We want to sell a robotic lawn mower to people with ordinary family gardens, up to about 600 m², who are tired of mowing every weekend. It stays inside a buried boundary wire, mows on its own and goes back to a dock to charge. The dock gives 29.4 V at 2.5 A, and its plug will be drawn to suit your mower. Lawns here have banks up to 45%. I'd like a cut at least 160 mm wide, and the owner should set the grass height from 20 to 60 mm by hand, without tools. The battery is 25.2 V nominal, and a charge should last 90 minutes at an average draw of 42 W.

It has to fit a shelf space of 620 x 450 mm, 280 mm high, and weigh no more than 8.5 kg, because people will carry it to the shed. They'll pick it up by the tail, so give them a hold there that takes 80 N upward. A wheel jammed on a root must stand 6 N m. It lives outdoors and gets hosed down, so IP45. It has to notice when it bumps into something or is lifted, and the blade must stop within two seconds. Work to IEC 60335-2-107.

We're planning 30,000 a year. It's an affordable product, so cost matters at every step, but it must last several seasons. We're a plastics moulder with a hand assembly line. Our moulds can have slides and lifters but no unscrewing cores, and the line works with screwdrivers, bench presses and small welding jigs. The owner should be able to change blades and battery with a screwdriver.

# The design

**What the bank and the lawn ask**

I plan on 7.7 kg, or 76 N. A 45% bank is 24°, so it pulls back with 76 × 0.41 = 31 N. At 22 m/min and a cut of 179 mm the mower covers 0.179 × 22 × 60 = 236 m² an hour. If random paths need about three passes, 600 m² takes 7.6 hours of mowing, or five charges of 90 minutes. Recharging adds at least an hour each, so about 13 hours in all. That fits in a long day, so nothing has to run faster.

**Two wheels that drive and steer**

Two driven rear wheels and two free casters steer by speed difference. Four driven wheels would climb better, but they add two gearmotors and scrub the turf in every turn. A single caster is cheaper, but it would stand on the centre line, in the way of the dock.

The wheels are 208 mm across 32 staggered studs. On the bank each needs 31 × 0.104 / 2 = 1.6 N m, and about 2 N m with rolling drag. A brushless motor with a 100:1 planetary gearbox is rated at 3 N m. Its current limit gives 0.045 × 1.9 × 100 × 0.72 = 6.2 N m. At 6 N m an 8.5 mm round, the most that the axle's flats leave, sees 16 × 6,000 / (π × 8.5³) = 50 MPa, where stainless 303 yields in shear near 140. The four gearbox screws take 6,000 / (4 × 18) = 83 N each; an M3 bears over 2 kN.

The wheel's middle lies 22.8 mm outside the outer bearing, and the bearings are 11 mm apart. With the whole weight on one wheel, the outer one carries 76 × 33.8 / 11 = 234 N, against a static rating near 1 kN.

Each caster hangs on one bent 8 mm steel rod. Facing downhill, about 37 N can rest on one of them. Its weakest section, the 6 mm clip groove, then sees 37 × 24.7 / 21.2 = 43 MPa, where its steel yields at 355.

**Fitting the blade between casters and battery**

Four small blades swing on a disc 122 mm across. A rigid bar blade would pass every stone to the motor; these fold back. The tips run at radius 89.6 mm, 9 mm from the circle that the casters sweep and 13 mm from the battery's belly. A 220 mm cut would run into the casters. At the spindle the flank of the shell stands 105 mm outside the tips.

The motor turns the disc directly at 2,850 rpm, which saves a belt and its cover. Tip speed is 27 m/s. Disc, hub, blades and rotor come to about 0.00018 kg m², so braking at the rated 0.13 N m takes 0.00018 × 298 / 0.13 = 0.4 s.

**Changing the height through a sealed floor**

Tilting the chassis would change the height with few pieces, but it also tilts the cut. Instead the motor stands in a cup that slides on two 8 mm rods. One guide is a reamed sleeve 27 mm long. The other is a slot, so an error in the rods' distance can't jam it. Play of 0.1 mm over 27 mm moves a far blade tip by about 0.5 mm.

A knob turns a Tr16x4 screw, ten turns for 40 mm. The thread rises 4 in 44, flatter than the friction of brass on aluminium, so the weight of the cutter alone can't turn it. Whether vibration can is to be tested. A small gear train moves a pointer by 240° over the whole range. An EPDM bellows closes the gap between cup and floor.

**A shell that feels the bump**

Contact strips in a bumper would need wires in the wet. I float the whole shell on four rubber posts, about 7 N/mm together, and let magnets on it pass Hall sensors inside the sealed chassis. At 0.37 m/s the mower without its shell, 5.8 kg, carries 0.39 J. The posts take 0.5 × 7 × 10² = 350 N mm, or 0.35 J, in their 10 mm of travel, and braking the wheels by their motors takes the rest.

When the nose is lifted, both caster stems drop 8 mm and take their magnets away from two switches. The stop button also lifts magnets off switches, so a lost magnet or a broken lead reads as pressed. Either event cuts all three motors, whatever the processor does.

**Energy and the dock**

Seven 18650 cells give 25.2 V and 3.5 Ah: 88 Wh, where 42 W for 90 minutes takes 63. They lie low under the rear axle, between the two gearmotors, with the main board above. With this stack the mower stands 246 mm high. The dock's tongue enters a funnelled bay in the nose and presses two sprung contacts. At 2.5 A a full charge takes well over 3.5 / 2.5 = 1.4 hours, since the current tapers off toward the end.

**What 30,000 a year allows**

The volume pays for moulds, so one moulding does the work of several pieces wherever it can.

- Chassis halves, hatch, guard and rear bar are PP with 30% glass, for stiffness at a low price. The lower half needs a slide for each axle pad.
- The shell is plain PP, 3.3 mm thick, which takes knocks. The yellow cover is ASA, which keeps its colour in the sun.
- Motor cup, axle housings and blade disc are PA6 with 30% glass, since they hold bearings, motor or blades.
- Treads are moulded onto the wheels, and each wheel round a sintered steel driver that takes the axle's flats.
- Without unscrewing cores I mould no threads. Most screws form their own in cored holes, and the height nut is turned brass, moulded in.

Motors, gearboxes, bearings, lip seals, cells, magnets, sensors and the shell's straps are bought.

**Wires, assembly and service**

All cables run inside the chassis except the two lift-switch leads, which enter through grommets under the shell. The blade motor's lead has slack for the height travel. The console cable lies in a loop, so that the upper half can be lifted off and unplugged.

Guide rods, coils and contacts go into the lower half first, then the cutter, wheel drives, casters and main board. The upper half is fitted out aside. Thirteen rim screws close the joint on a 2.4 mm cord squeezed to 1.9, and two more hold the rear bar. Two of the rim screws also hold the shell's straps. Battery, disc, wheels and shell follow, and last the straps are screwed to the shell from below. The owner reaches the battery through four screws and each blade through one.

**Check against the brief**

- Lawn of 600 m²: met by the sum above, if three passes are enough.
- Cut of 160 mm: met, 179.
- Height of 20 to 60 mm by hand: met. At the lowest setting the nut still holds two full turns of thread.
- Bank of 45%: torque met; grip to be tested uphill, missed nose down. I estimate the centre of mass 100 mm ahead of the axle and 125 up. Climbing then needs a grip of about 0.5. Coming down nose first leaves only 32 N on the driven wheels to hold 31 N, so the studs must dig in. This is the weakest point, and the price of free casters. So on steep banks the mower comes down tail first, which needs the same 0.5 as climbing. A third wire coil near the tail finds the wire on the way down. A tilt sensor on the main board turns the mower back at 10° nose down. At a sharp top edge the casters have then dropped 289 × 0.174 = 50 mm and are 50 / 0.45 = 111 mm beyond it, while the driven wheels are still about 170 mm short. The third coil lies 37 mm from a wheel motor; whether it hears the wire there is to be tested, and so is turning on the slope.
- 25.2 V: met. Ninety minutes at 42 W: met, 25.2 × 3.5 = 88 Wh against 63. Cells of 2.5 Ah would do it only when new, with nothing to spare. Those of 3.5 Ah have the same size, but cost more, charge longer and must be rated for charging at 2.5 A. They may fade to 2.5 / 3.5 = 71%; whether that takes several seasons is to be tested. In heavy grass the blade alone can take 0.13 × 298 = 39 W at the shaft, and the time will be shorter.
- Dock supply: met, 4.2 V a cell at full charge.
- Size: met, about 551 x 406 x 246 mm in 620 x 450 x 280. Mass: 7.7 kg by estimate against 8.5, before the switches missing at the tail, so it has to be weighed.
- Hold at the tail, 80 N: met in the bar, at about 10 MPa in its middle and, with the load at one end, 80 × 23 / 59 = 31 MPa in the neck of a post, where its plastic breaks near 70; the pull on its screws, then up to 360 N, is to be tested.
- Jammed wheel, 6 N m: met in axle and screws; the gearbox, and the wheel's plastic round its driver, to be tested.
- Bump and lift sensing: to be tested, above all the stopping distance on wet grass. A lift by the tail is missed: it leaves the casters loaded. The tilt sensor must let 24° pass as a bank and stops the motors at 30°, when the rear bar is already 400 × 0.5 = 200 mm up. So the bar, and the tail of the shell that a hand may take instead, also need switches that stop the motors at the first pull. How both can give to a hand, but not to rough ground, has to be worked out.
- Blade stop in two seconds: met at 0.4 s while the processor brakes, to be confirmed. If it fails, the latches short the motor only after 0.7 s; the run-down from there has to be worked out from the winding's resistance.
- IP45: to be tested. IEC 60335-2-107: to be tested, including the warning buzzer, which has to be heard through a sealed chassis.
- Blades and battery by screwdriver: met.
- Boundary wire: two coils in the nose pick it up; how surely the mower steers by it, and home to the dock, is to be tested.
- Several seasons: not shown; besides the cells, gearboxes, seals and rubber posts need an endurance run.
- Your line: its tools do screws, press fits and welds; glued magnets, soldered leads and hot-set blade inserts need your word.
- Cost: not costed.

One more trade-off: the posts' heads snap into the shell by 0.8 mm a side. Someone who lifts the mower by one side of its shell hangs the other 57 N on two of them, 28 N each, and that hold is still to be tested. So a strap on each side ties the shell to a rim screw of the chassis, and carries the mower if a head lets go. It measures 79 mm between its screws, where the float asks for 65, so the chassis sinks about 20 mm before the strap holds. At a steady 57 N its boss in the shell sees about 16 MPa, which PP bears. But a load that drops first pulls more than twice as hard, and 2 × 16 = 32 MPa is about where PP yields, so the boss needs gussets to the roof before release, and the jerk at the end of those 20 mm is then to be tested.

The model that follows has neither the switches for a pull at the tail nor the gussets on the straps' bosses. Both hold up its release.

design.py (build123d, millimetres) builds the pieces and their assembly, and ends with product, the parts list, where each made piece names the folder of its shop programs. Its other words: bodies: what moves as one, the first standing still; joins: how the copies of a body hold; joints: a tree, each at 0 in the pose drawn; stops: copies that meet at the end of a range; couples: gears, screws, belts and cables; rolls: how it runs on the floor; springs: their two ends; cables: drawn only; order: each copy with the way it comes from, and how far; show: about six seconds of the product at work; along: threaded on before the wire is fixed; slings: cloth or cord fast to two bodies; bends: pressed aside as the other moves; limbs: a latch, tab or flap that bends as part of its piece; yearly: how many are made in a year; spec: the ratings, loads, sizes and flows of such a product; drives: what moves each axis. Part 1 of 4:

FILE: design.py
"""Origin on the floor under the rear axle, nose toward -x, left side toward -y."""
import math
from functools import cache

from build123d import *


# ---------------------------------------------------------------- axes
WHEEL_R, WHEEL_Y, TREAD_W = 104, 169.5, 29      # over the studs; middle of the tread
SPINDLE_X = -183
CUT_Z, CUT_LOW, CUT_HIGH = 45, 20, 60
STEM_X, STEM_Y, TRAIL, CASTER_R = -314, 112.5, 25, 49
FLOAT, FLOAT_SIDE = 10, 6                       # travel of the shell each way; from 22 m/min the mower stops within 9
DRAFT = 1

# ---------------------------------------------------------------- shell and cover
SHELL_WALL, COVER_WALL, COVER_GAP = 3.3, 3, 0.2
# crown of the cover: x, sweep of the row toward its ends, and its control points (y, z) from the middle outward
CROWN = [(-420, 0, (40, 148), (100, 143), (142, 125), (160, 98), (166, 70)),
         (-380, 0, (42, 171), (108, 166), (153, 145), (172, 112), (177, 80)),
         (-340, 0, (44, 191), (113, 186), (160, 164), (180, 128), (185, 88)),
         (-300, 0, (45, 207), (116, 202), (163, 181), (182, 145), (187, 95)),
         (-260, 0, (45, 219), (118, 214), (160, 195), (178, 165), (183, 115)),
         (-220, 0, (45, 227), (118, 222), (157, 205), (173, 183), (178, 140)),
         (-180, 0, (45, 233), (118, 228), (153, 213), (167, 196), (172, 160)),
         (-140, 0, (45, 238), (118, 232.5), (149, 220), (162, 206), (167, 175)),
         (-100, 0, (45, 241.5), (118, 236.5), (146, 226.5), (157, 215), (162, 188)),
         (-60, 0, (45, 244), (117, 239.5), (143, 232), (154, 223), (158, 198)),
         (-20, 0, (45, 245.5), (116, 241.5), (141, 236), (151, 228), (154, 204)),
         (20, 2, (45, 246), (113, 243), (138, 238), (147, 231), (150, 208)),
         (57, 4, (45, 246), (109, 243.5), (134, 239.5), (143, 233), (146, 210)),
         (85, 6, (44, 245.5), (105, 243.5), (129, 240), (138, 233), (141, 210)),
         (104, 8, (43, 243), (101, 241.5), (124, 238.5), (133, 231), (136, 208)),
         (116, 9, (42, 236), (97, 235), (119, 232), (128, 224), (131, 202)),
         (124, 9, (41, 226), (94, 225), (115, 222), (124, 214), (127, 193))]
# edge of the cover seen from the side (x, z): from the nose to the tip of the cheek, and from there to the tail
COVER_CHIN = [(-430, 183), (-398, 150), (-379, 136.5), (-348, 121.5), (-320, 113), (-290, 107.5)]
COVER_FLANK = [(-285.5, 111), (-281, 128.5), (-269, 150.5), (-245, 171), (-219, 182.5), (-193, 192), (-140, 207), (-86, 219), (-33, 227.5), (20, 232), (75, 234.5), (140, 234.5)]
# stations round the hull: foot of the skirt (x, y), then (inset, z) of the shoulder's foot, the shoulder's top and the ledge
HULL = [(-416, 30, (6, 77), (10, 136), (18, 144)), (-415.5, 80, (6, 77), (10, 135), (19, 143)), (-409, 121, (6, 77), (10, 131), (23, 138)),
        (-397, 156, (6, 77), (9.5, 124), (24, 130)), (-375, 184, (6, 77), (9, 116), (24, 122)), (-345, 198, (6, 77), (8.5, 108), (24, 113)),
        (-312, 202.5, (5.5, 77), (8, 103), (24, 107)), (-294, 203, (5.5, 78), (8, 101), (24, 104)), (-287, 203, (5.5, 78), (8, 101), (24, 104)),
        (-282, 203, (8, 84), (14, 94), (25, 99)), (-270, 202.5, (7.5, 84), (13, 94), (25, 98)), (-235, 200, (7.5, 84), (13, 94), (24, 98)),
        (-185, 195, (7.5, 84), (13, 94), (24, 98)), (-135, 189, (7.5, 84), (13, 93), (23, 97)), (-90, 184, (7.5, 84), (13, 93), (23, 97)),
        (-20, 178, (7.5, 84), (13, 93), (23, 97)), (45, 173, (7.5, 84), (13, 93), (23, 97)), (95, 165, (7.5, 84), (13, 93), (23, 97)),
        (133, 143, (7.5, 84), (13, 93), (23, 97)), (139, 85, (7.5, 84), (13, 93), (23, 97)), (141, 30, (7.5, 84), (13, 93), (23, 97))]
SKIRT_Z, SKIRT_TOP, HULL_LEAN = 42.5, (2.5, 73), 5
HULL_BLENDS = (4, 4, 5, 6)
# wheel arch: its outer face in plan at the height of the seam, and its back seen from the side (x, z, and how far the middle of the mower swells beyond that)
SEAM_Z, ARCH_Y, ARCH_LEAN, ARCH_EDGE = 196, 195, 2.8, 7
ARCH_PLAN = [(-200, 195), (-120, 195), (-50, 195), (10, 195), (56, 192), (89, 169), (112, 137), (126, 90), (129, 30)]
ARCH_BACK = [(-129, 10, -44, 0), (-122, 70, -44, 0), (-118, 120, -44, 3), (-109, 155, -38, 10), (-91, 185, -28, 16), (-64, 208, -16, 17),
             (-34, 220.5, -6, 13), (5, 224, 0, 11), (60, 225, 0, 9), (110, 226, 0, 5), (150, 223, 0, 2)]
ARCH_LIP = [(-102.5, 48), (-101, 75), (-99, 108), (-94, 138.5), (-84, 161.5), (-63.5, 187), (-38, 201.5), (-2, 207.5), (30, 203.5), (58, 197.5), (86, SEAM_Z)]
CHIN_STEP, CHIN_Z, CHIN_NOTCH = (-381, -371), 49, (76, 55)
NOSE_X, WINDOW, WINDOW_Z, WINDOW_END = -408, (94, 36), 112, -380
# tabs of the cover: x, y, height of the catch, and how far the barb is turned from inward to aft
TABS = [(-383, 95, 151.5, 90), (-305, 167, 138, 0), (-241, 116, 202, 20), (-204, 153, 190, 0), (-145, 127, 214, 0), (-99, 137, 216, 0)]
TAB_W, TAB_T, TAB_BARB = 12, 1.6, 0.7
BEZEL_OUT = [(-295, 28), (-290, 74), (-262, 107), (-195, 116), (-115, 119), (-40, 120), (32, 117), (76, 103), (90, 62), (93, 22)]
BEZEL_IN = [(-256, 17), (-250, 44), (-228, 66), (-180, 73), (-115, 74), (-40, 73), (20, 70), (54, 66), (61, 42), (62, 15)]
BEZEL_LAND, BEZEL_KNEE, BEZEL_DROP, BEZEL_GAP = 9, 10.6, 20, 0.3
BEZEL_SCREWS, COVER_SCREW = [(-222, 107.5), (-80, 115), (20, 112)], (52, 121)
NOSE_SHELF = (-393, 77, 2.6)                    # its edge, its underside, its thickness
# gussets round the skirt: foot (x, y), top and reach
SKIRT_RIBS = [(-416, 0, 78, 22), (-416, 17, 78, 13), (-415.5, 40, 78, 21.5), (-415, 54, 78, 13), (-414.5, 69, 78, 20.5), (-413.5, 87, 78, 13), (-411, 103, 78, 17),
              (-402, 138, 145, 21), (-388, 165, 145, 21), (-367, 183, 145, 21), (-343, 195, 145, 21), (-319, 201, 145, 21), (-269, 202, 102, 23), (-244, 200.5, 96, 13),
              (-220, 198.5, 96, 13), (-197, 196, 102, 23), (-172, 193.5, 96, 13), (-147, 190.5, 96, 13)]
WHEELHOUSE = (-84, 94, 136)
ROOF_RIBS = [((-404, 44), (-301, 44)), ((-392, 81), (-330, 81)), ((-380, 128), (-336, 128)), ((-256, 128), (-279, 164)), ((-212, 124), (-217, 158)), ((-134, 121), (-134, 145)),
             ((-234, 119.5), (-190, 127)), ((-191, 127), (-152, 128)), ((-138, 128), (-86, 129))]
# tail panel: its plan at the foot, then (z, how far its back stands out)
TAIL_PLAN = [(30, 132), (75, 130.5), (108, 128.5), (122, 119), (127, 92), (130, 55), (131, 18)]
TAIL_ROWS = [(64, 0), (92.5, 4), (97, 4), (102, 0.5), (120, 1), (124, -3), (146, -3), (152, 1), (SEAM_Z, -2)]
TAIL_FRONT, TAIL_WALL, TAIL_SCREWS = [(72, 50), (72, 150), (46, 200)], 3, [(114, 40), (103, 108)]
TAIL_REST = (60, 126)                           # a rib of the shell bears on each wing, so that a bump from behind moves the shell

# ---------------------------------------------------------------- shell mounts
POST_H, POST_WAIST, POST_NECK, POST_SEAT = 42, 15, 10, 2.5      # 65 Shore A: about 7 N a millimetre for all four
POST_HEAD, POST_BORE = (11.6, 7.5, 7), 5        # a hollow cone, which folds in under 25 N: barb, tip, height
POSTS = [(-284, 98, 147), (89, 80, 180)]        # x, y, height of the seat
FEELER, FEELER_Z, FEELER_D = (-312, 60), 160, 14   # magnet posts of the shell
FEELER_LEAD = 5                                 # each Hall sensor lies so far ahead of its magnet, where the field changes by a sixth a millimetre
BUFFER_X, BUFFER_D, BUFFER_Z, BUFFER_DRAIN, PEN_TOP = -310, 24, 165, 8, 174      # a cup of the shell, which a pen on the deck stops all round
RING_MAGNET = (3.3, 10, 3)
STRAP, STRAP_SCREW = (12, 1.5), (-120, 128)     # width and thickness; each runs from the fourth rim screw to this screw in the shell

# ---------------------------------------------------------------- console
LID_PLAN = [(-241, 15), (-236, 38), (-216, 57), (-175, 63), (-115, 64), (-40, 63), (10, 61), (40, 58), (45, 38), (46, 14)]
LID_CROWN, LID_CAMBER, LID_WALL, LID_END = [(-260, 209.5), (-125, 233.5), (60, 240)], 520, 2.2, -8
LID_HEM = [(-260, 205), (-215, 206), (-125, 214), (-8, 221), (60, 222)]
LID_PIN, STOP_PIN, HINGE_D, EAR_Y, EAR_T = (-226, 201), (2, 218), 3, 15, 3
HINGE_SEAT, HINGE_EYE = HINGE_D - 0.03, HINGE_D + 0.3      # for a coiled spring pin ISO 8751
LID_OPEN, CATCH_X, CATCH_Z = 91.5, -22, 216
STOP_X, STOP_SEAT = 30, 230                     # its spring
STOP_SPRING, STOP_PRESS, STOP_FOOT = (8, 0.7), 10, (38, 16)
STOP_MAGNET, STOP_MAGNET_AT = (4, 1.5), (-28, 30, 204.3)   # south pole down: 33 mT at the Hall switch, 4 mT when pressed
STOP_ARM, TROUGH = (3, 7), (6, 203.8, 1.8)      # thickness and depth; half width, floor and wall
SAFETY_AT, SAFETY_FOOT, SAFETY_Z, SAFETY_MAGNET = (-80, -43), (18, 8.4), (205.5, 213.5, 231), (6, 3)      # safety key
SWITCH_H, SWITCH_GAP = 5, 0.25                  # tact switches, which close in 0.25
KEYS, KEY_D, MAT = [(x, y) for x in (-100, -78, -56) for y in (-13, 13)], 12, (-116, -40, 30)
MAT_TONGUE = (1.9, 1.3, 1.5, 2)                 # its width and height, and those of its groove
ELECTRODE, ELECTRODE_SEAL = (50, 10), 0.8
CONSOLE_BOARD, CONSOLE_Z, CONSOLE_SCREWS = (-126, 40, 44), 200, [(-120, 38), (-44, 38), (14, 38)]
KNOB_D, KNOB_Z, KNOB_SKIRT, KNOB_TOP, KNOB_FLATS = 50, 200, 203.6, 216.5, 7
# Ten turns of the knob move the pointer by 240 degrees, through the knob's pinion, an idler's wheel and pinion, and the pointer's wheel
DIAL_MODULE, DIAL_TEETH, DIAL_Z, DIAL_BOSS, IDLER_BORE, SHIM = 0.6, (24, 72, 16, 80), (197.55, 199.75, 200.7, 203.4), 15.4, 4, (12, 18, 0.5)
POINTER_R, TICK_MM = 30, 5

# ---------------------------------------------------------------- screws for plastics: thread, pilot hole, clearance hole, boss
BIG, SMALL = (3.9, 3.1, 4.4, 8), (2.9, 2.3, 3.3, 6.2)

# ---------------------------------------------------------------- chassis
WALL, RIM_Z, TUB_DRAFT, FLANGE, SEAL_D = 3.5, 138, 6, 6, 2.4
RIM_PLAN = [(-346, 76), (-255, 84), (-105, 90), (-40, 124), (36, 124), (73, 97)]
RIM_R, FLOOR_Z, NOSE_FLOOR = 20, 42, 100
KEEL = [(-400, NOSE_FLOOR), (-91, NOSE_FLOOR), (-80, 62), (-61, FLOOR_Z), (100, FLOOR_Z)]
RIM_SCREWS = [(-354.5, 52), (-318, 135), (-232, 93.5), (-120, 98), (-68, 119), (60, 117), (81.5, 0)]
OUTRIGGER = [(-341, 70), (-326, 143), (-309, 143), (-246, 86), (-246, 70)]
SOCKET_Z, SOCKET_TOP, BUSH_D = 121, 144, 12
STEM_CAP, LEAD_IN, LEAD_GROMMET = (159.2, 161.2), (-262, 62), (10, 14, 2.8)      # ceiling and top; way in for a lift switch's lead: hole, head, lead
FACET = [(-266, 72), (-249, 56), (-232, 56), (-232, 72)]
PAD_W, PAD_H, PAD_Y, PAD_SCREW, GASKET = 66, 60, 130, (27, 24), 1.2
HATCH = [(-57, 47, 9), (-45, 48, 3), (-44, 59, 5), (44, 59, 5), (45, 48, 3), (57, 46, 9), (58, 36.5, 2), (61, 35, 0.8)]
SEAL_SHEET, GASKET_SIZE = 1.5, (52, 20, 41.4)   # side, corner, bore
SEAL_GAP, SPIGOT, SPIGOT_Z = 1.9, 2, (46.9, 48.1, 51.2)      # of the hatch: its step, its seal, its top
HATCH_ENTRY = (1.8, 20)                         # lead-in for the hatch's seal, ISO 3601-2: length, angle
HATCH_T, HATCH_SCREWS = 2.5, [(-39.5, 53.5), (39.5, 53.5)]
WELL_X, WELL_Y, WELL_Z = 43.6, 36.4, 96.1       # battery well
PLUG, PLUG_Z, SOCKET_SCREW = (2.6, 5.9), (96.6, 104.6, 108.6), (6, 13)      # blind-mate connector, off centre so that the pack goes in one way only
MAIN_BOARD, MAIN_Z, MAIN_SCREWS = (-52, 52, 58), 129, [(-38, 30), (38, 30)]
MAIN_PLUGS = {"blade": (-46, 0), "charge": (-46, -19), "console": (-46, 22), "left coil": (-46, -36), "right coil": (-46, 36), "left sensor": (-46, -46),
              "right sensor": (-46, 46), "left lift": (-38.5, -52), "right lift": (-38.5, 52), "left wheel": (36, -14), "right wheel": (36, 14), "battery": (40, -44), "tail coil": (40, 44)}
CONSOLE_PLUGS = {"main": (-4, 16), "rain": (32, 0)}
CABLE_FINS, CABLE_Z = [(-240, 56), (-122, 56)], 160
FLOOR_RIBS = [(-262, 74, NOSE_FLOOR + WALL), (-104, 83, NOSE_FLOOR + WALL)]
RECESS_R, RECESS_Z = 60, 112
DECK_Z, KNOB_DECK, KEY_DECK, TOWER = 156, 197.5, 212, (-224, -138, 58, 57)
COIL, TAIL_COIL, VENT = (-288, 30), (46, 80), (-262, 0)
POT_D, POT_LUG, COIL_H, SENSOR_H = 12, (10.5, 8, 2), 16, 10      # potted coils and sensors; reach, height and thickness of the lug
BLOCK, BLOCK_Z, BLOCK_SCREW = (-351, -310, 34), 88, (-336, 27)
# Bay for the dock's tongue, in line with the window: mouth, throat and back as x and half width, and the slope of its ceiling as x and z
BAY, BAY_CEILING = [(-354, 29), (-342, 18), (-328, 18)], [(-348, RIM_Z - 4), (-334, 126)]
SNOUT_Y, BAY_SILL, BAY_STOP = 36.5, 97, -337.5
CONTACT_X, CONTACT_Y, CONTACT_W, CONTACT_T, CONTACT_R, CONTACT_SLIT = -317, 9, 13, 0.3, 1, 0.8
GROMMET = (3, 18, 101.2, 107)
CONTACT_LEGS, CONTACT_BENDS = (12, 12.5, 13.5, 9), (90, 55, 65)      # the tongue presses each crown back by 2, with 5 N, until it meets the stop
BAR, BAR_Z, BAR_H, BAR_SCREW, BAR_HOLES = (97, 112, 64), 96, 15, (81.5, 58), (8, 15.6, 5.5)

# ---------------------------------------------------------------- wheel drive, measured outward from the gasket
DRIVE_Y = PAD_Y + GASKET
GEAR_D, GEARBOX_L, MOTOR_L, GEAR_PCD, GEAR_RATIO = 42, 40, 42, 36, 100
HOUSING_L, NECK_L, AXLE_BEARINGS, AXLE_SEAL = 17, 26, (2, 13), 21
AXLE_D, AXLE_COLLAR, SEAT_D, SEAT_FLATS, TANG, SEAT, AXLE_END = 12, 14.5, 10, 8.5, -10, (28, 43), 55
CLIP_Z, CLIP_GROOVE = 18, (11.5, 1.1)           # circlip DIN 471 12 x 1

# ---------------------------------------------------------------- drive wheel, measured outward from the middle of the tread
RIM_IN, RIM_OUT, TREAD_R, STUDS, STUD_W, SPOKES = 91, 93.6, 97.3, 32, 5.2, 12
CAP_R, CAP_WALL, CAP_RISE, CAP_FLOOR, CAP_HOLLOW = 92, 2.3, (16.5, 21.5), 13.5, (62, 74)
TONGUE = [(-30, 22, 16), (30, 39, 120), (100, 51, 0)]
BADGE = [(-11, 15, 5), (30, 22.5, 150), (72, 24, 8)]
DRIVER_HEX, DRIVER_FLANGE = 16, (22, 3)
FLUTES, FLUTE_PITCH, HOOKS, HOOK_W, LEDGE_Z, LEDGE_R = 50, 5.4, (0, 90, 180, 270), 10, -2, 89.8

# ---------------------------------------------------------------- caster, measured from the middle of its wheel
ROD_D, ROD_BEND, ROD_OFFSET, ROD_Z, ROD_TOP, ROD_END = 8, 12, 40, 102, 156.5, 14
CASTER_HALF, TYRE_HALF, TYRE_IN, TYRE_EDGE, TYRE_GROOVES = 24, 18.5, 43.5, 46.5, 16
CASTER_BEARINGS, CASTER_SCREW_R, CASTER_JOINT = (-24, 3), 28, -6
E_CLIP = (6, 0.7)                               # DIN 6799: groove, thickness
BUSH_L, BUSH_FLANGE = 9, 1.5
# Lifted, a stem drops until its clip meets the upper bush, and the field of its magnet falls from 70 to 5 mT at the lift switch
DROP, STEM_MAGNET, STEM_POCKET, STEM_PIN = 8, (5, 3), (5.1, 1), (2, 14)
STEM_CLIP, STEM_WASHER = SOCKET_TOP + BUSH_FLANGE + DROP, SOCKET_Z - BUSH_FLANGE - 1.6
AXLE_CLIPS = (CASTER_BEARINGS[0] - E_CLIP[1], CASTER_BEARINGS[1] + 7.05)

# ---------------------------------------------------------------- cutting unit, at the height as drawn
BLADE, BLADE_HEEL, BLADE_BEVEL, BLADE_R, BLADE_HOLE = (44, 16, 0.6), 8.4, 2.5, 54, 5.3
PIVOT_HEAD, PIVOT_SHOULDER, PIVOT_RELIEF, PIVOT_L = (8.8, 2.8), (5, 1), (3.1, 1), 6.7
DISC_R, DISC_Z, DISC_T, HUB_PCD = 61, 47.7, 2.5, 30
HUB_D, HUB_BOSS, HUB_Z = 42, 16, (49.5, 54, 60)
HUB_PIN, HUB_PIN_MOUTH = (3, 24), 3.3
GUARD_Z, GUARD_T, GUARD_HEM, GUARD_Y = 66.4, 3, 46, 97.2
GUARD_PLAN = [(-110, 76, 0), (0, 107, 300), (110, 90, 0)]
GUARD_FRONT, GUARD_BACK = [(-50, 110), (-56, 88), (-60, 66), (-67, 38), (-77, 0)], [(86, 110), (73, 53), (70, 0)]
CUP_Z, CUP_TOP, CUP_R, CUP_WALL, CAP_SCREW_R = 68, 168, 31, 2.5, 37.5
BLADE_MOTOR, MOTOR_PCD, MOTOR_TAP, SHAFT_D = (52, 46), 36, 7.5, 8
M4_WASHER, GUARD_SPACER = (4.3, 9, 0.8), (4.2, 6, 6)                       # bore, outside, length
MOTOR_SEAL = (46, 1.5, 1.15)                                               # O-ring, and the depth of its groove
GUIDE_Y, GUIDE_D, GUIDE_Z, SLEEVE, SLEEVE_BORE = 46, 8, (115, 195), (147, 174), 8.1
BRACE, BRACE_T = [(18, 23), (5, GUIDE_Y)], 2.4                             # two splayed ribs carry each sleeve, from the cup's wall
LEAD_D, LEAD, LEAD_Z, JOURNAL_D, NUT_D, NUT_L = 16, 4, (133, 186, 192, 194, DIAL_Z[2], 210.5), 12, 22, 11
JOURNAL_BORE, SEAL_ENTRY = JOURNAL_D + 0.2, (1.5, 20, 0.5)                 # lead-in for the knob's O-ring, ISO 3601-2: length, angle, radius of its edges
LEAD_CREST, LEAD_TIP = 0.25, 1.4                # thread Tr16x4 7H/7e: play at the crests, and width of the roots, which leaves 0.14 at the flanks
BELLOWS_R, BELLOWS_FOLDS, BELLOWS_T, RING_SCREW_R, RING_RIB, SQUEEZED = (35, 43), 4, 1.2, 54, 5, 1.6

# ---------------------------------------------------------------- battery
CELL_D, CELL_L, CELL_PITCH, LINK_W, LINK_T, TAB_L = 18.4, 65, 20.4, 6, 0.3, 13
CELL_ROOM, CELL_PAD, CELL_PAD_GAP = 18.7, (72, 6, 1.5), 1      # room for cells of 18.6 x 65.3, which foam strips hold by their ends
PACK_Z, PACK_TOP, PACK_X, PACK_WALL, BMS = 46.5, 93.8, 42.4, 2, (50, 67, 4)
PACK_PAD = (-30, 30, -28, -10, 3)
CELL_Z = PACK_Z + PACK_WALL + 0.5 + CELL_ROOM / 2
CELLS = [((k - 3) * CELL_PITCH / 2, CELL_Z + k % 2 * CELL_PITCH * math.sqrt(3) / 2) for k in range(7)]
BMS_Z = CELLS[1][1] + CELL_D / 2 + 2


# ================================================================ features
def tan(degrees):
    return math.tan(math.radians(degrees))


def polar(r, degrees):
    return r * math.cos(math.radians(degrees)), r * math.sin(math.radians(degrees))


def both(places):
    """Each place, and its twin on the other side of the mower."""
    return [(x, s * y, *rest) for x, y, *rest in places for s in ((-1, 1) if y else (1,))]


def around(half):
    """A whole outline, anticlockwise, from its half that runs from the nose to the tail."""
    return [(x, -y, *rest) for x, y, *rest in half] + [tuple(p) for p in half[::-1]]


def fair(points):
    """A cubic spline that follows its control points without overshoot."""
    spans = len(points) - 3
    return Edge.make_bspline(points, [0] * 3 + list(range(spans + 1)) + [spans] * 3, 3)


def loop(points):
    """The same, closed."""
    points = [Vector(p) for p in points]
    seam = (points[0] + points[-1]) / 2
    return Wire([fair([seam, *points, seam])])


def spans(points):
    """A closed cubic spline as Bezier spans."""
    fours = zip(*(points[k:] + points[:k] for k in range(4)))
    return [[(a + b * 4 + c) / 6, (b * 2 + c) / 3, (b + c * 2) / 3, (b + c * 4 + d) / 6] for a, b, c, d in fours]


def inset(net, depth):
    """A net of control points, moved into the body by depth."""
    def way(line, k):
        steps = [(b - a).normalized() for a, b in zip(line[max(k - 1, 0):k + 1], line[max(k - 1, 0) + 1:k + 2])]
        return sum(steps, Vector()) / len(steps)
    out = []
    for i, row in enumerate(net):
        ways = [(way(row, k), way([r[k] for r in net], i)) for k in range(len(row))]
        out.append([p + u.cross(v).normalized() * (depth / u.length / v.length) for p, (u, v) in zip(row, ways)])
    return out


def plan_inset(points, z, depth, closed=False):
    """Control points of a plan, at height z and depth further in."""
    points = [points[-1], *points, points[0]] if closed else points
    rows = inset([[Vector(x, y, z), Vector(x, y, z + 1)] for x, y in points], depth)
    return [row[0] for row in (rows[1:-1] if closed else rows)]


def across(edges, width=260):
    """A side view, closed by straight lines and drawn out across the mower."""
    return Solid.extrude(Face(Wire(edges)).moved(Pos(0, -width, 0)), (0, 2 * width, 0))


def side(points):
    return [Vector(x, 0, z) for x, z in points]


def side_view(points, width=260, grow=0.0):
    """An anticlockwise polygon (x, z, corner radius), drawn out across the mower."""
    return Plane.XZ * pad(points, -width, width, grow=grow, draft=0)


def lines(points):
    return [Edge.make_line(a, b) for a, b in zip(points, points[1:])]


def outline(points, z, r=0.0, grow=0.0):
    """An anticlockwise polygon at height z with corners of radius r (or their own, as a third number), grown by an even margin."""
    corners, ends = [Vector(p[0], p[1], z) for p in points], []
    for k, p in enumerate(corners):
        a, b = (p - corners[k - 1]).normalized(), (corners[(k + 1) % len(corners)] - p).normalized()
        turn, radius = math.atan2(a.cross(b).Z, a.dot(b)), points[k][2] if len(points[k]) > 2 else r
        out = (a + b).normalized().cross(Vector(0, 0, 1))
        p += out * (grow / math.cos(turn / 2))
        radius = max(radius + math.copysign(1, turn) * grow, 0.3) if radius else 0
        leg, bulge = radius * math.tan(abs(turn) / 2), math.copysign(radius, turn) * (1 / math.cos(turn / 2) - 1)
        ends.append((p - a * leg, p - out * bulge, p + b * leg))
    edges = []
    for (start, middle, end), following in zip(ends, ends[1:] + ends[:1]):
        edges += [Edge.make_three_point_arc(start, middle, end)] if (start - end).length > 1e-6 else []
        edges.append(Edge.make_line(end, following[0]))
    return Wire(edges)


def rect(x0, x1, y0, y1):
    (x0, x1), (y0, y1) = sorted((x0, x1)), sorted((y0, y1))
    return [(x0, y0), (x1, y0), (x1, y1), (x0, y1)]


def pad(points, z0, z1, r=0.0, grow=0.0, draft=DRAFT):
    """That polygon at z0, drawn to z1; it narrows on the way by the draft."""
    if not draft:
        return Solid.extrude(Face(outline(points, z0, r, grow)), (0, 0, z1 - z0))
    return Solid.make_loft([outline(points, z0, r, grow), outline(points, z1, r, grow - abs(z1 - z0) * tan(draft))], ruled=True)


def block(x0, x1, y0, y1, z0, z1, r=0.0, draft=0.0):
    return pad(rect(x0, x1, y0, y1), z0, z1, r, draft=draft)


def frame(points, z0, z1, r, inside, outside, draft=0.0):
    """A wall that follows that polygon, between two margins."""
    return pad(points, z0, z1, r, outside, draft).cut(pad(points, z0, z1, r, inside, -draft))


def pin(start, end, d, draft=0.0):
    """A round pin of diameter d at its start."""
    way = Vector(end) - Vector(start)
    plane = Plane(start, z_dir=way)
    return Solid.make_cone(d / 2, d / 2 - way.length * tan(draft), way.length, plane) if draft else Solid.make_cylinder(d / 2, way.length, plane)


def boss(x, y, z0, z1, d, draft=0.7):
    return pin((x, y, z0), (x, y, z1), d, draft)


def bore(x, y, z0, z1, d):
    return pin((x, y, z0), (x, y, z1), d)


def pilot(x, y, z0, z1, screw):
    """A cored hole for a thread-forming screw, which enters at z0."""
    return boss(x, y, z0, z1, screw[1], 0.52)


def ring(r, count=4, start=45, centre=(0, 0)):
    return [tuple(Vector(polar(r, start + k * 360 / count)) + centre)[:2] for k in range(count)]


def flatted(d, flats, z0, z1, draft=0.0):
    """A round seat with two flats."""
    return boss(0, 0, z0, z1, d, draft).intersect(block(-d, d, -flats / 2, flats / 2, z0, z1, draft=draft)).solid()


def rib(a, b, z0, z1, t=1.6, short=0.0):
    """A drafted rib from a to b, rooted at z0 and t thick there; at z1 it is shorter by so much at b."""
    length, thin = math.dist(a, b), abs(z1 - z0) * tan(0.6)
    plane = Plane((*a, 0), x_dir=(b[0] - a[0], b[1] - a[1], 0), z_dir=(0, 0, 1))
    ends = outline(rect(0, length, -t / 2, t / 2), z0), outline(rect(thin, length - thin - short, thin - t / 2, t / 2 - thin), z1)
    return plane * Solid.make_loft(ends, ruled=True)


def turned(profile):
    """A profile (r, z), or (r, z, corner radius), turned about Z."""
    return Solid.revolve(Plane.XZ * Face(outline(profile, 0)), 360, Axis.Z)


def within(body, shapes):
    """What lies inside the body of each of these shapes."""
    return [s for shape in shapes for s in shape.intersect(body).solids()]


def hollow(outer, room):
    """The wall between a body and its room, which stand on one plane."""
    (foot, *outside), (mouth, *inside) = (sorted(s.faces(), key=lambda f: f.bounding_box(optimal=False).max.Z) for s in (outer, room))
    return Solid(Shell([*outside, *inside, Face(foot.outer_wire(), [mouth.outer_wire()])])).fix()


# ================================================================ skin
@cache
def dome(depth=0.0):
    """All that lies under the crown of the cover, depth below its outer face."""
    net = [[Vector(x - sweep * (y / 120) ** 2, y, z) for y, z in [(-y, z) for y, z in half[::-1]] + half] for x, sweep, *half in CROWN]
    skin = Shell.make_loft([Wire([fair(row)]) for row in inset(net, depth)]).face()
    return Solid.extrude(skin, (0, 0, -230))


@cache
def crown(x, y, depth=0.0):
    """Height of that surface at a place."""
    return max(p.Z for p, _ in dome(depth).faces().sort_by()[-1].find_intersection_points(Axis((x, y, 0), (0, 0, 1))))


def under_cover_edge(rise=0.0):
    """All that lies below the edge of the cover."""
    chin, flank = Edge.make_spline(side(COVER_CHIN)), Edge.make_spline(side(COVER_FLANK))
    tip = Edge.make_spline([chin @ 1, flank @ 0], [chin % 1, flank % 0])
    frame = lines([flank @ 1, *side([(160, COVER_FLANK[-1][1]), (160, -250), (-460, -250), (-460, COVER_CHIN[0][1])]), chin @ 0])
    return across([chin, tip, flank, *frame]).moved(Pos(0, 0, rise))


@cache
def hull(depth=0.0):
    """Skirt, bumper, sill and flank: one blended profile, carried round the mower."""
    stations, net = around(HULL), []
    for k, (x, y, *shoulder) in enumerate(stations):
        before, after = (Vector(*stations[(k + n) % len(stations)][:2]) for n in (-1, 1))
        inward = Vector(0, 0, 1).cross((Vector(x, y) - before).normalized() + (after - Vector(x, y)).normalized()).normalized()
        ledge, z = shoulder[-1]
        profile = [(-1, 30), SKIRT_TOP, *shoulder, (ledge + (260 - z) * tan(HULL_LEAN), 260)]
        net.append([Vector(x, y, z) + inward * d for d, z in profile])
    net = inset([net[-1], *net, net[0]], depth)[1:-1]
    rails = []
    for row in net:
        rail = [row[0] + (row[1] - row[0]) * ((30 - row[0].Z) / (row[1].Z - row[0].Z))]
        for a, p, b, blend in zip(row, row[1:], row[2:], HULL_BLENDS):
            r = min(blend, 0.45 * (a - p).length, 0.45 * (b - p).length)
            rail += [p + (a - p).normalized() * r, p, p + (b - p).normalized() * r]
        rails.append([*rail, row[-1] + (row[-2] - row[-1]) * ((260 - row[-1].Z) / (row[-2].Z - row[-1].Z))])
    rails = [spans(rail) for rail in zip(*rails)]
    strips = [rails[k:k + 2] for k in range(0, len(rails), 3)] + [rails[k:k + 3] for k in range(1, len(rails) - 1, 3)]
    patches = [Face.make_bezier_surface(net) for strip in strips for net in zip(*strip)]
    return Solid(Shell([*patches, *(Face(Wire([Edge.make_bezier(*span) for span in rails[k]])) for k in (0, -1))])).fix()


def arches(depth=0.0):
    """Both wheel arches and the tail that joins them."""
    def plan(z):
        points = plan_inset(around(ARCH_PLAN), z, depth + (z - SEAM_Z) * tan(ARCH_LEAN))
        return Wire([fair(points), Edge.make_line(points[-1], points[0])])

    def back(y):
        swell = 1 - (y / ARCH_Y) ** 2
        return [Vector(x + dx * swell, y, z + dz * swell) for x, z, dx, dz in ARCH_BACK]

    sections = []
    for y in (-215, 0, 215):
        row = [Vector(p.X, y, p.Z) for p in inset([[p + Vector(0, n, 0) for p in back(y)] for n in (1, 0)], depth * 1.05)[1]]
        sections.append(Wire([fair(row), *lines([row[-1], Vector(170, y, row[-1].Z), Vector(170, y, 0), Vector(row[0].X, y, 0), row[0]])]))
    body = Solid.make_loft([plan(30), plan(250)], ruled=True).intersect(Solid.make_loft(sections)).solid()
    return body.fillet(ARCH_EDGE - depth, [e for e in body.edges() if e.bounding_box().max.Z > SEAM_Z])


def under_skirt(rise=0.0):
    """All that lies below the lower edge of the shell."""
    lip = Edge.make_spline(side(ARCH_LIP), [(0.05, 0, 1), (1, 0, 0)])
    heel = Vector(ARCH_LIP[0][0] - 6, 0, SKIRT_Z)
    corner = Edge.make_spline([heel, lip @ 0], [(1, 0, 0), lip % 0])
    rest = side([(200, SEAM_Z), (200, -20), (-480, -20), (-480, CHIN_Z), (CHIN_STEP[0], CHIN_Z), (CHIN_STEP[1], SKIRT_Z)])
    body = across([corner, lip, *lines([lip @ 1, *rest, heel])])
    y, z = CHIN_NOTCH
    notch = Face(Wire.make_polygon([(-480, s * b, h) for s, b, h in ((-1, y + 8, CHIN_Z - 2), (-1, y, z), (1, y, z), (1, y + 8, CHIN_Z - 2))]))
    return body.fuse(Solid.extrude(notch, (85, 0, 0))).moved(Pos(0, 0, rise))


@cache
def shell_body(depth=0.0):
    hood = Solid.make_box(560, 480, 180, Plane((-425, -240, 95))).cut(under_cover_edge(-1 - depth)).cut(dome(COVER_WALL + COVER_GAP + depth))
    return hull(depth).cut(hood).fuse(arches(depth))


CEILING = COVER_WALL + COVER_GAP + SHELL_WALL    # depth of the shell's inner face under the crown


def bezel_plan(depth):
    """The opening for the bezel, depth further in."""
    return Solid.make_loft([loop(plan_inset(around(BEZEL_OUT), z, depth, True)) for z in (170, 260)], ruled=True)


def tab_places():
    """Where each tab of the cover catches under its collar; y points the way of its barb."""
    return [Pos(x, y, z) * Rot(0, 0, 180 + turn if y > 0 else -turn) for x, y, z, turn in both(TABS)]


def window(x, grow):
    w, h = WINDOW
    return Plane((x, 0, WINDOW_Z), (0, 1, 0), (1, 0, 0)) * outline(rect(-w / 2, w / 2, -h / 2, h / 2), 0, 11, grow)


def bezel_seat(x, y):
    """Height of the floor of a screw cup in the roof."""
    return round(crown(x, y)) - 15


def cups():
    """Cups in the roof: x, y, height of the floor's underside, inside diameter, hole."""
    return ([(x, y, z + POST_H, 17, POST_NECK) for x, y, z in both(POSTS)]
            + [(x, y, bezel_seat(x, y) - POST_SEAT, 6.6, SMALL[2]) for x, y in both([*BEZEL_SCREWS, COVER_SCREW])])


def make_shell(drained=True):
    with BuildPart() as room:
        add(shell_body(SHELL_WALL))
        # gussets round the skirt, the shelf across the nose, and the frame of the dock window
        gussets, (edge, shelf, thick) = [], NOSE_SHELF
        for x, y, top, reach in both(SKIRT_RIBS):
            foot = Vector(x, y)
            inward = (Vector(max(x, -330), math.copysign(min(abs(y), 115), y)) - foot).normalized()
            gussets.append(rib(tuple(foot - inward * 2)[:2], tuple(foot + inward * reach)[:2], top, 58 if x < -370 else 47, 2.4 if top > shelf + thick else 1.8, reach - 5))
        add(gussets, mode=Mode.SUBTRACT, clean=False)
        add(side_view([(edge - 30, shelf - 0.3), (edge, shelf), (edge, shelf + thick), (edge - 30, shelf + thick + 0.3)]), mode=Mode.SUBTRACT, clean=False)
        add(Solid.make_loft([window(NOSE_X - 6, 3.4), window(WINDOW_END, 2)], ruled=True), mode=Mode.SUBTRACT, clean=False)
        # ribs under the roof, collars for the tabs
        strips = [Plane((a[0], s * a[1]), x_dir=(b[0] - a[0], s * (b[1] - a[1]), 0), z_dir=(0, 0, 1)) * block(0, math.dist(a, b), -0.8, 0.8, 120, 250)
                  for a, b in ROOF_RIBS for s in (-1, 1)]
        add([s.cut(dome(CEILING).moved(Pos(0, 0, -2.7))) for s in strips], mode=Mode.SUBTRACT, clean=False)
        add([at * pad(rect(-TAB_W / 2 - 2.2, TAB_W / 2 + 2.2, -TAB_T - 2.9, 1.9), 0, 34, 2, draft=-0.6) for at in tab_places()], mode=Mode.SUBTRACT, clean=False)
        # inner walls of the wheel arches
        front, back, house = WHEELHOUSE
        add([rib((front, y), (back, y), 236, SEAM_Z, 2.6) for y in (-house, house)], mode=Mode.SUBTRACT, clean=False)
        # from each, a rib over the tail panel's wing
        rests = [(x, math.copysign(house, y), y) for x, y in both([TAIL_REST])]
        add([rib((x, wall), (x, end), 236, SEAM_Z, 2.6) for x, wall, end in rests], mode=Mode.SUBTRACT, clean=False)
        # cups for the rubber posts and the bezel's screws, posts for the magnets, bosses for the tail panel
        add([boss(x, y, z, z + 30, d + 4, -1) for x, y, z, d, _ in cups()]
            + [boss(x, y, FEELER_Z, 205, FEELER_D, -0.55) for x, y in both([FEELER])]
            + [boss(x, y, SEAM_Z, 245, BIG[3] - 0.6, -0.6) for x, y in both([*TAIL_SCREWS, STRAP_SCREW])], mode=Mode.SUBTRACT, clean=False)
        # the buffer, with gussets to the roof
        add([boss(BUFFER_X, 0, BUFFER_Z, 215, BUFFER_D, -0.6)], mode=Mode.SUBTRACT, clean=False)
        add([Pos(BUFFER_X, 0) * rib(polar(8, a), polar(BUFFER_D / 2 + 30, a), 215, PEN_TOP + 3, 2.6, 30) for a in (90, 180, 270)], mode=Mode.SUBTRACT, clean=False)
    with BuildPart() as shell:
        add(hollow(shell_body(), room.part), clean=False)
        add(under_skirt().cut(*(block(front - 1, back + 1, y - 2, y + 2, SEAM_Z - 1, 220) for y in (-house, house)),
                              *(block(x - 2, x + 2, wall, end, SEAM_Z - 1, 220) for x, wall, end in rests)), mode=Mode.SUBTRACT, clean=False)
        # dock window, opening for the console, slots for the tabs
        add(Solid.make_loft([window(NOSE_X - 6, 9), window(NOSE_X + 4, 0), window(WINDOW_END + 1, -0.5)], ruled=True), mode=Mode.SUBTRACT, clean=False)
        add(bezel_plan(BEZEL_KNEE - 0.1), mode=Mode.SUBTRACT, clean=False)
        add([at * block(-TAB_W / 2 - 0.3, TAB_W / 2 + 0.3, -TAB_T - 1, 0.05, -1, 34, draft=-0.6) for at in tab_places()], mode=Mode.SUBTRACT, clean=False)
        add([boss(x, y, z + POST_SEAT, z + 30, d, -1) for x, y, z, d, _ in cups()] + [bore(x, y, z - 1, z + 3, hole) for x, y, z, _, hole in cups()]
            + [bore(x, y, FEELER_Z, FEELER_Z + RING_MAGNET[2], RING_MAGNET[1] + 0.2) for x, y in both([FEELER])]
            + [pilot(x, y, FEELER_Z, FEELER_Z + 10.5, SMALL) for x, y in both([FEELER])]
            + [boss(x, y, FEELER_Z + 5.5, 215, 9.4, -0.6).cut(boss(x, y, FEELER_Z + 5, FEELER_Z + 13, SMALL[3] - 0.4)) for x, y in both([FEELER])]
            + [pilot(x, y, SEAM_Z, SEAM_Z + 13, BIG) for x, y in both([*TAIL_SCREWS, STRAP_SCREW])] + [boss(x, y, SEAM_Z + 15, 246, 4.2, -0.7) for x, y in both([*TAIL_SCREWS, STRAP_SCREW])], mode=Mode.SUBTRACT, clean=False)
        # cones that lead the posts' heads in; the buffer's hollow and its drain
        add([boss(x, y, z + POST_H, z + POST_H + 1.3, POST_NECK + 2.4, 45) for x, y, z in both(POSTS)]
            + [boss(BUFFER_X, 0, BUFFER_Z + SHELL_WALL, 216, BUFFER_D - 2 * SHELL_WALL, -0.6)]
            + [bore(BUFFER_X, 0, BUFFER_Z - 1, BUFFER_Z + SHELL_WALL + 1, BUFFER_DRAIN)] * drained, mode=Mode.SUBTRACT, clean=False)
    return shell.part


def make_cover(opening=None):
    with BuildPart() as cover:
        add(dome().cut(under_cover_edge()))
        add([dome(COVER_WALL)], mode=Mode.SUBTRACT, clean=False)
        add(opening or bezel_plan(-BEZEL_GAP), mode=Mode.SUBTRACT, clean=False)
        leg = pad(rect(-TAB_W / 2, TAB_W / 2, -TAB_T, 0), -4, 28, draft=-0.55)
        barb = Plane.YZ * pad([(-0.5, -3.9), (TAB_BARB + 0.1, -1), (TAB_BARB + 0.1, -0.1), (-0.5, -0.1)], 0.6 - TAB_W / 2, TAB_W / 2 - 0.6, draft=0)
        screws = [(x, y, bezel_seat(x, y)) for x, y in both([COVER_SCREW])]
        add(within(dome(COVER_WALL / 2), [at * leg.moved(Pos(0, -0.2)) for at in tab_places()] + [boss(x, y, z, 250, SMALL[3] - 0.4, -0.6) for x, y, z in screws]), clean=False)
        add([at * barb for at in tab_places()], clean=False)
        add([pilot(x, y, z, z + 11, SMALL) for x, y, z in screws], mode=Mode.SUBTRACT, clean=False)
    return cover.part

def bezel_rail(share, below=0.0, land=0.0):
    """A closed line round the bezel: land in from its outer edge, then a share of the way down to its inner edge, and so much lower."""
    outer, inner = (loop(plan_inset(around(plan), 0, depth, True)).edge().geom_adaptor() for plan, depth in ((BEZEL_OUT, land), (BEZEL_IN, 0)))
    points, count = [], 57
    for k in range(count):
        a, b = (Vector(curve.Value(curve.LastParameter() * k / count)) for curve in (outer, inner))
        a, b = Vector(a.X, a.Y, crown(a.X, a.Y)), Vector(b.X, b.Y, crown(b.X, b.Y) - BEZEL_DROP)
        points.append(a + (b - a) * share - Vector(0, 0, below))
    return Wire([Edge.make_spline(points, periodic=True, parameters=list(range(count + 1)))])


def bezel_edges():
    """Its outer and its inner lower edge, where the mould parts."""
    return bezel_rail(0, COVER_WALL), bezel_rail(1, COVER_WALL, BEZEL_LAND)


def make_bezel():
    outer, inner = bezel_edges()
    land = BEZEL_LAND
    top = [bezel_rail(0, 0, 0.1), bezel_rail(0, 0, land - 3), bezel_rail(0.02, 0, land - 0.7), bezel_rail(0.08, 0, land), bezel_rail(0.995, 0, land)]
    strips = [[outer, top[0]], top[:2], top[1:4], top[3:], [top[4], inner], [inner, knee := bezel_rail(0, COVER_WALL, BEZEL_KNEE)], [knee, outer]]
    with BuildPart() as bezel:
        add(Solid(Shell([Shell.make_loft(rails, ruled=len(rails) == 2).face() for rails in strips])).fix())
        add(within(dome(1.8), [boss(x, y, bezel_seat(x, y), 250, SMALL[3] - 0.4, -0.6) for x, y in both(BEZEL_SCREWS)]), clean=False)
        add([pilot(x, y, bezel_seat(x, y), bezel_seat(x, y) + 11, SMALL) for x, y in both(BEZEL_SCREWS)], mode=Mode.SUBTRACT, clean=False)
    return bezel.part


def ahead_of_tail():
    return across(lines(side([*TAIL_FRONT, (TAIL_FRONT[-1][0], 240), (0, 240), (0, 20), (TAIL_FRONT[0][0], 20), TAIL_FRONT[0]])))


def tail_body(depth=0.0, rows=TAIL_ROWS):
    sections = []
    for z, out in rows:
        points = plan_inset(around([(x + out * (x > 100), y) for x, y in TAIL_PLAN]), z, depth)
        sections.append(Wire([fair(points), Edge.make_line(points[-1], points[0])]))
    return Solid.make_loft(sections, ruled=True)


def make_tail_panel():
    with BuildPart() as room:
        add(tail_body(TAIL_WALL))
        # shelf for its screws, and upright ribs
        add(side_view([(94, SEAM_Z - 2.3), (140, SEAM_Z - 2.9), (140, SEAM_Z + 5), (94, SEAM_Z + 5)]), mode=Mode.SUBTRACT, clean=False)
        add([Plane.YZ * rib((y, 68), (y, SEAM_Z), 136, x, 1.8) for x, y in both([(123.5, 0), (120, 70), (116, 98)])], mode=Mode.SUBTRACT, clean=False)
    with BuildPart() as panel:
        add(tail_body())
        add(room.part, mode=Mode.SUBTRACT, clean=False)
        add([bore(x, y, SEAM_Z - 4, SEAM_Z + 1, BIG[2]) for x, y in both(TAIL_SCREWS)], mode=Mode.SUBTRACT, clean=False)
        add([pad([(x - 2, y - 13), (x + 9 + FLOAT, y - 9, 4), (x + 9 + FLOAT, y + 9, 4), (x - 2, y + 13)], SEAM_Z - 4, SEAM_Z + 1, draft=0) for x, y, _ in both(POSTS[1:])], mode=Mode.SUBTRACT, clean=False)
        add(ahead_of_tail(), mode=Mode.SUBTRACT, clean=False)
    return panel.part


@cache
def lid_crown(depth=0.0):
    """All that lies under the cambered top of lid and stop button."""
    ridge = Edge.make_three_point_arc(*side(LID_CROWN))
    centre, reach = ridge.arc_center, ridge.radius - depth
    plane = Plane(centre, x_dir=(0, 1, 0), z_dir=(1, 0, 0))
    sag = 90 ** 2 / 2 / LID_CAMBER
    section = Wire([Edge.make_bezier((-90, reach - sag), (0, reach + sag), (90, reach - sag)), *lines([Vector(90, reach - sag), Vector(90, reach - 70), Vector(-90, reach - 70), Vector(-90, reach - sag)])])
    axis = Axis(centre, (0, 1, 0))
    return Solid.revolve((plane * Face(section)).rotate(axis, -20), 26, axis)


def in_lid(x, y):
    """Height of the middle of the lid's wall at a place."""
    return max(p.Z for p, _ in lid_crown(LID_WALL / 2).find_intersection_points(Axis((x, y, 0), (0, 0, 1))))


def under_lid():
    hem = Edge.make_spline(side(LID_HEM))
    return across([hem, *lines([hem @ 1, *side([(100, LID_HEM[-1][1]), (100, 120), (-300, 120), (-300, LID_HEM[0][1])]), hem @ 0])], 120)


LID_EAR = EAR_Y + EAR_T + 0.2


@cache
def hood(depth=0.0):
    """Lid and stop button as one body."""
    walls = Solid.make_loft([loop(plan_inset(around(LID_PLAN), z, depth + (z - 215) * tan(5), True)) for z in (195, 250)], ruled=True)
    body = walls.intersect(lid_crown(depth)).solid()
    return body.fillet(5 - depth, [e for e in body.edges() if e.bounding_box().min.Z > 200])


@cache
def hood_wall():
    return hollow(hood(), hood(LID_WALL)).cut(under_lid())


def ear(pivot, y, root, reach=3.5):
    """A lug round a hinge pin, which grows from the height root."""
    x, z = pivot
    way = math.copysign(1, root - z)
    return pad(rect(x - reach, x + reach, y - EAR_T / 2 + 0.2, y + EAR_T / 2 - 0.2), z - way * reach * 0.85, root, draft=-0.55)


def hinge_hole(pivot, d, reach=EAR_Y + 3 * EAR_T):
    return pin((pivot[0], -reach, pivot[1]), (pivot[0], reach, pivot[1]), d)


def end_of_hood(s):
    """What is cut from the hood to leave the lid (s = -1) or the stop button, with a drafted joint between the two."""
    x = LID_END + 0.5
    return across(lines(side([(x + s * 0.1, 190), (x + s * 1.1, 270), (x - s * 400, 270), (x - s * 400, 190), (x + s * 0.1, 190)])), 150)


def make_lid():
    with BuildPart() as lid:
        add(hood_wall(), clean=False)
        add(end_of_hood(-1), mode=Mode.SUBTRACT, clean=False)
        # ears and the boss of the catch
        add(boss(CATCH_X, 0, CATCH_Z, in_lid(CATCH_X, 0), 8.8, -0.8), clean=False)
        add([ear(LID_PIN, y, in_lid(LID_PIN[0], y)) for y in (-LID_EAR, LID_EAR)], clean=False)
        add([hinge_hole(LID_PIN, HINGE_EYE), bore(CATCH_X, 0, CATCH_Z, CATCH_Z + 3, 6.06), boss(CATCH_X, 0, CATCH_Z, in_lid(CATCH_X, 0) - 1.3, 5.6)], mode=Mode.SUBTRACT, clean=False)
    return lid.part


def make_stop_button():
    magnets, (d, t), (x, z), (thick, deep) = both([STOP_MAGNET_AT]), STOP_MAGNET, STOP_PIN, STOP_ARM
    foot = round(z + (STOP_FOOT[0] + 2 - x) * tan(STOP_PRESS) - (z - KEY_DECK) / math.cos(math.radians(STOP_PRESS)), 2)
    with BuildPart() as button:
        add([hood_wall(), *within(hood(LID_WALL / 2), [block(LID_END - 1, LID_END + 5, y - thick / 2, y + thick / 2, KEY_DECK, 250, draft=-0.55) for _, y, _ in magnets])], clean=False)
        add(end_of_hood(1), mode=Mode.SUBTRACT, clean=False)
        # ears, feet that stop it on the deck, seat of the spring
        ears = [ear(STOP_PIN, y, in_lid(STOP_PIN[0], y)) for y in (-LID_EAR, LID_EAR)]
        stubs = both([(*STOP_FOOT, foot, 4), (STOP_X, 0, STOP_SEAT - 4, 11.6)])
        add(ears + [boss(x, y, z, in_lid(x, y), size, -0.7) for x, y, z, size in stubs], clean=False)
        add([hinge_hole(STOP_PIN, HINGE_EYE), boss(STOP_X, 0, STOP_SEAT - 4, STOP_SEAT, 8.8), boss(STOP_X, 0, STOP_SEAT, in_lid(STOP_X, 0) - 1.3, 6.4)], mode=Mode.SUBTRACT, clean=False)
        # two arms reach under the lid and rest on the deck; a press lifts their magnets off the Hall switches
        for x, y, z in magnets:
            add([block(x, LID_END + 4, y - thick / 2, y + thick / 2, KEY_DECK, KEY_DECK + deep, draft=-0.55), boss(x, y, z, KEY_DECK + deep, d + 3, -0.7)], clean=False)
            add([bore(x, y, z, z + t, d + 0.1), boss(x, y, z + t + 1.5, KEY_DECK + deep, d, -0.7)], mode=Mode.SUBTRACT, clean=False)
    return button.part


def safety_foot(z0, z1, grow=0.0, draft=DRAFT):
    (x, y), (long, wide) = SAFETY_AT, SAFETY_FOOT
    return pad(rect(x - long / 2, x + long / 2, y - wide / 2, y + wide / 2), z0, z1, 2, grow, draft)


def make_safety_key():
    """Its magnet closes a reed switch under the deck; the shut lid keeps it in its socket."""
    (x, y), (low, shoulder, top), (d, t), half = SAFETY_AT, SAFETY_Z, SAFETY_MAGNET, SAFETY_FOOT[0] / 2
    with BuildPart() as key:
        add([safety_foot(low, shoulder), block(x - half + 1.5, x + half - 1.5, y - 1.4, y + 1.4, shoulder - 1, top, 1, 0.6)])
        add([bore(x, y, low, low + t, d + 0.1), boss(x, y, low, shoulder - 2, d - 1.4)]
            + [block(x + s * (d / 2 + 1.4), x + s * (half - 1.7), y - 2.4, y + 2.4, low, shoulder - 2, 0.8, DRAFT) for s in (-1, 1)], mode=Mode.SUBTRACT)
    return key.part


# ================================================================ chassis
SPINDLE = Pos(SPINDLE_X, 0)
RIM = around(RIM_PLAN)
WELL = rect(-WELL_X, WELL_X, -WELL_Y, WELL_Y)
MAT_PLAN = rect(*MAT[:2], -MAT[2], MAT[2])
SEAT_Z = FLOOR_Z + HATCH_T + GASKET
TRAVEL = (CUT_LOW - CUT_Z, CUT_HIGH - CUT_Z)
IDLER_Y = DIAL_MODULE * sum(DIAL_TEETH[:2]) / 2
DIAL_RATIOS = (-DIAL_TEETH[0] / DIAL_TEETH[1], -DIAL_TEETH[2] / DIAL_TEETH[3])


def pointer_angle(height):
    """Where the pointer stands at a cutting height; the middle of the scale is on the left."""
    return 270 - (height - (CUT_LOW + CUT_HIGH) / 2) * 360 / LEAD * math.prod(DIAL_RATIOS)


def outward(s, y=0.0):
    """The axle line on the left (s = -1) or right side, z pointing outward from y."""
    return Pos(0, s * y, WHEEL_R) * Rot(-s * 90, 0, 0)


def pad_screws():
    return [(a * PAD_SCREW[0], b * PAD_SCREW[1]) for a in (-1, 1) for b in (-1, 1)]


def pad_face(z0, z1, grow=0.0, draft=DRAFT):
    return pad(rect(-PAD_W / 2, PAD_W / 2, -PAD_H / 2, PAD_H / 2), z0, z1, 6, grow, draft)


def outrigger(s):
    return [(x, -y) for x, y in OUTRIGGER] if s < 0 else OUTRIGGER[::-1]


def flange(z0, z1, ears):
    """The rim of a chassis half, with its outriggers and an ear (x, y, diameter) for each screw and post."""
    return [pad(RIM, z0, z1, RIM_R, FLANGE), *(pad(outrigger(s), z0, z1, 7) for s in (-1, 1)), *(boss(x, y, z0, z1, d, DRAFT) for x, y, d in ears)]


def tub(depth=0.0):
    """The lower chassis as one body, with a hollow in each flank for a caster to swivel."""
    keel = [KEEL[0], *((x, z, 10) for x, z in KEEL[1:-1]), KEEL[-1], (KEEL[-1][0], 200), (KEEL[0][0], 200)]
    body = pad(RIM, RIM_Z, FLOOR_Z - 5, RIM_R, -depth, TUB_DRAFT).intersect(side_view(keel, grow=-depth)).solid()
    floor = [f for f in body.faces() if f.normal_at().Z < -0.2]
    edges = [e for f in floor for e in f.edges() if sum(e in g.edges() for g in floor) == 1]
    hollow_flank = turned([(0, 80), (66 + depth, 80), (53 + depth, 114 + depth / 2, 15 + depth), (30 + depth, 131 + depth), (0, 131 + depth)])
    return body.fillet(7 - depth, edges).cut(*(hollow_flank.moved(Pos(x, y)) for x, y in both([(STEM_X, STEM_Y)])))


def grommet(z, grow=0.0):
    """The plug round the tails of the charging contacts, from z up to its top."""
    long, wide, _, top = GROMMET
    return pad(rect(CONTACT_X - long, CONTACT_X + long, -wide, wide), top, z, 2.5, grow, -DRAFT)


def plug(z0, z1, grow=0.0, draft=0.0):
    """The battery's plug, grown by a margin."""
    x = SOCKET_SCREW[0]
    return pad(rect(x - PLUG[0], x + PLUG[0], -PLUG[1], PLUG[1]), z0, z1, 0.5, grow, draft)


def bay(grow=0.0, draft=0.7):
    """The room of the dock's tongue, open to the front and below, grown by a margin."""
    ((x0, y0), (x1, y1), (x2, _)), (front, back) = BAY, BAY_CEILING
    plan = around([(x0 - 6, y0), (x0, y0), (x1, y1, 6), (x2, y1, 2)])
    ceiling = side_view([(x0 - 12, BLOCK_Z - 9), (x2 + 9, BLOCK_Z - 9), (x2 + 9, back[1]), back, front, (x0 - 12, front[1])], grow=grow)
    return pad(plan, BLOCK_Z - 1, RIM_Z, grow=grow + 0.15, draft=draft).intersect(ceiling).solid()


COILS = [Pos(x, y, z) * Rot(0, 0, 180) for x, y, z in [*both([(*COIL, 0)]), (*TAIL_COIL, FLOOR_Z - NOSE_FLOOR)]]      # measured from the floor of the nose
SENSORS = [Pos(x - FEELER_LEAD, y, DECK_Z - WALL) * Rot(180, 0, 0) * Rot(0, 0, math.copysign(90, y)) for x, y in both([FEELER])]
LIFTS = [Pos(x, y, STEM_CAP[1]) * Rot(0, 0, math.copysign(90, -y)) for x, y in both([(STEM_X, STEM_Y)])]
RING_SCREWS = ring(RING_SCREW_R, 8, 22.5)


def pot_seat():
    """Socket of a potted coil or sensor, and the boss for its lug."""
    reach, high, _ = POT_LUG
    return [boss(0, 0, -1, high, POT_D + 4.6), boss(reach, 0, -1, high, SMALL[3] + 0.4)]


def pot_holes():
    reach, high, _ = POT_LUG
    return [boss(0, 0, 0, high, POT_D + 0.3, -0.6), pilot(reach, 0, high, -0.3, SMALL)]
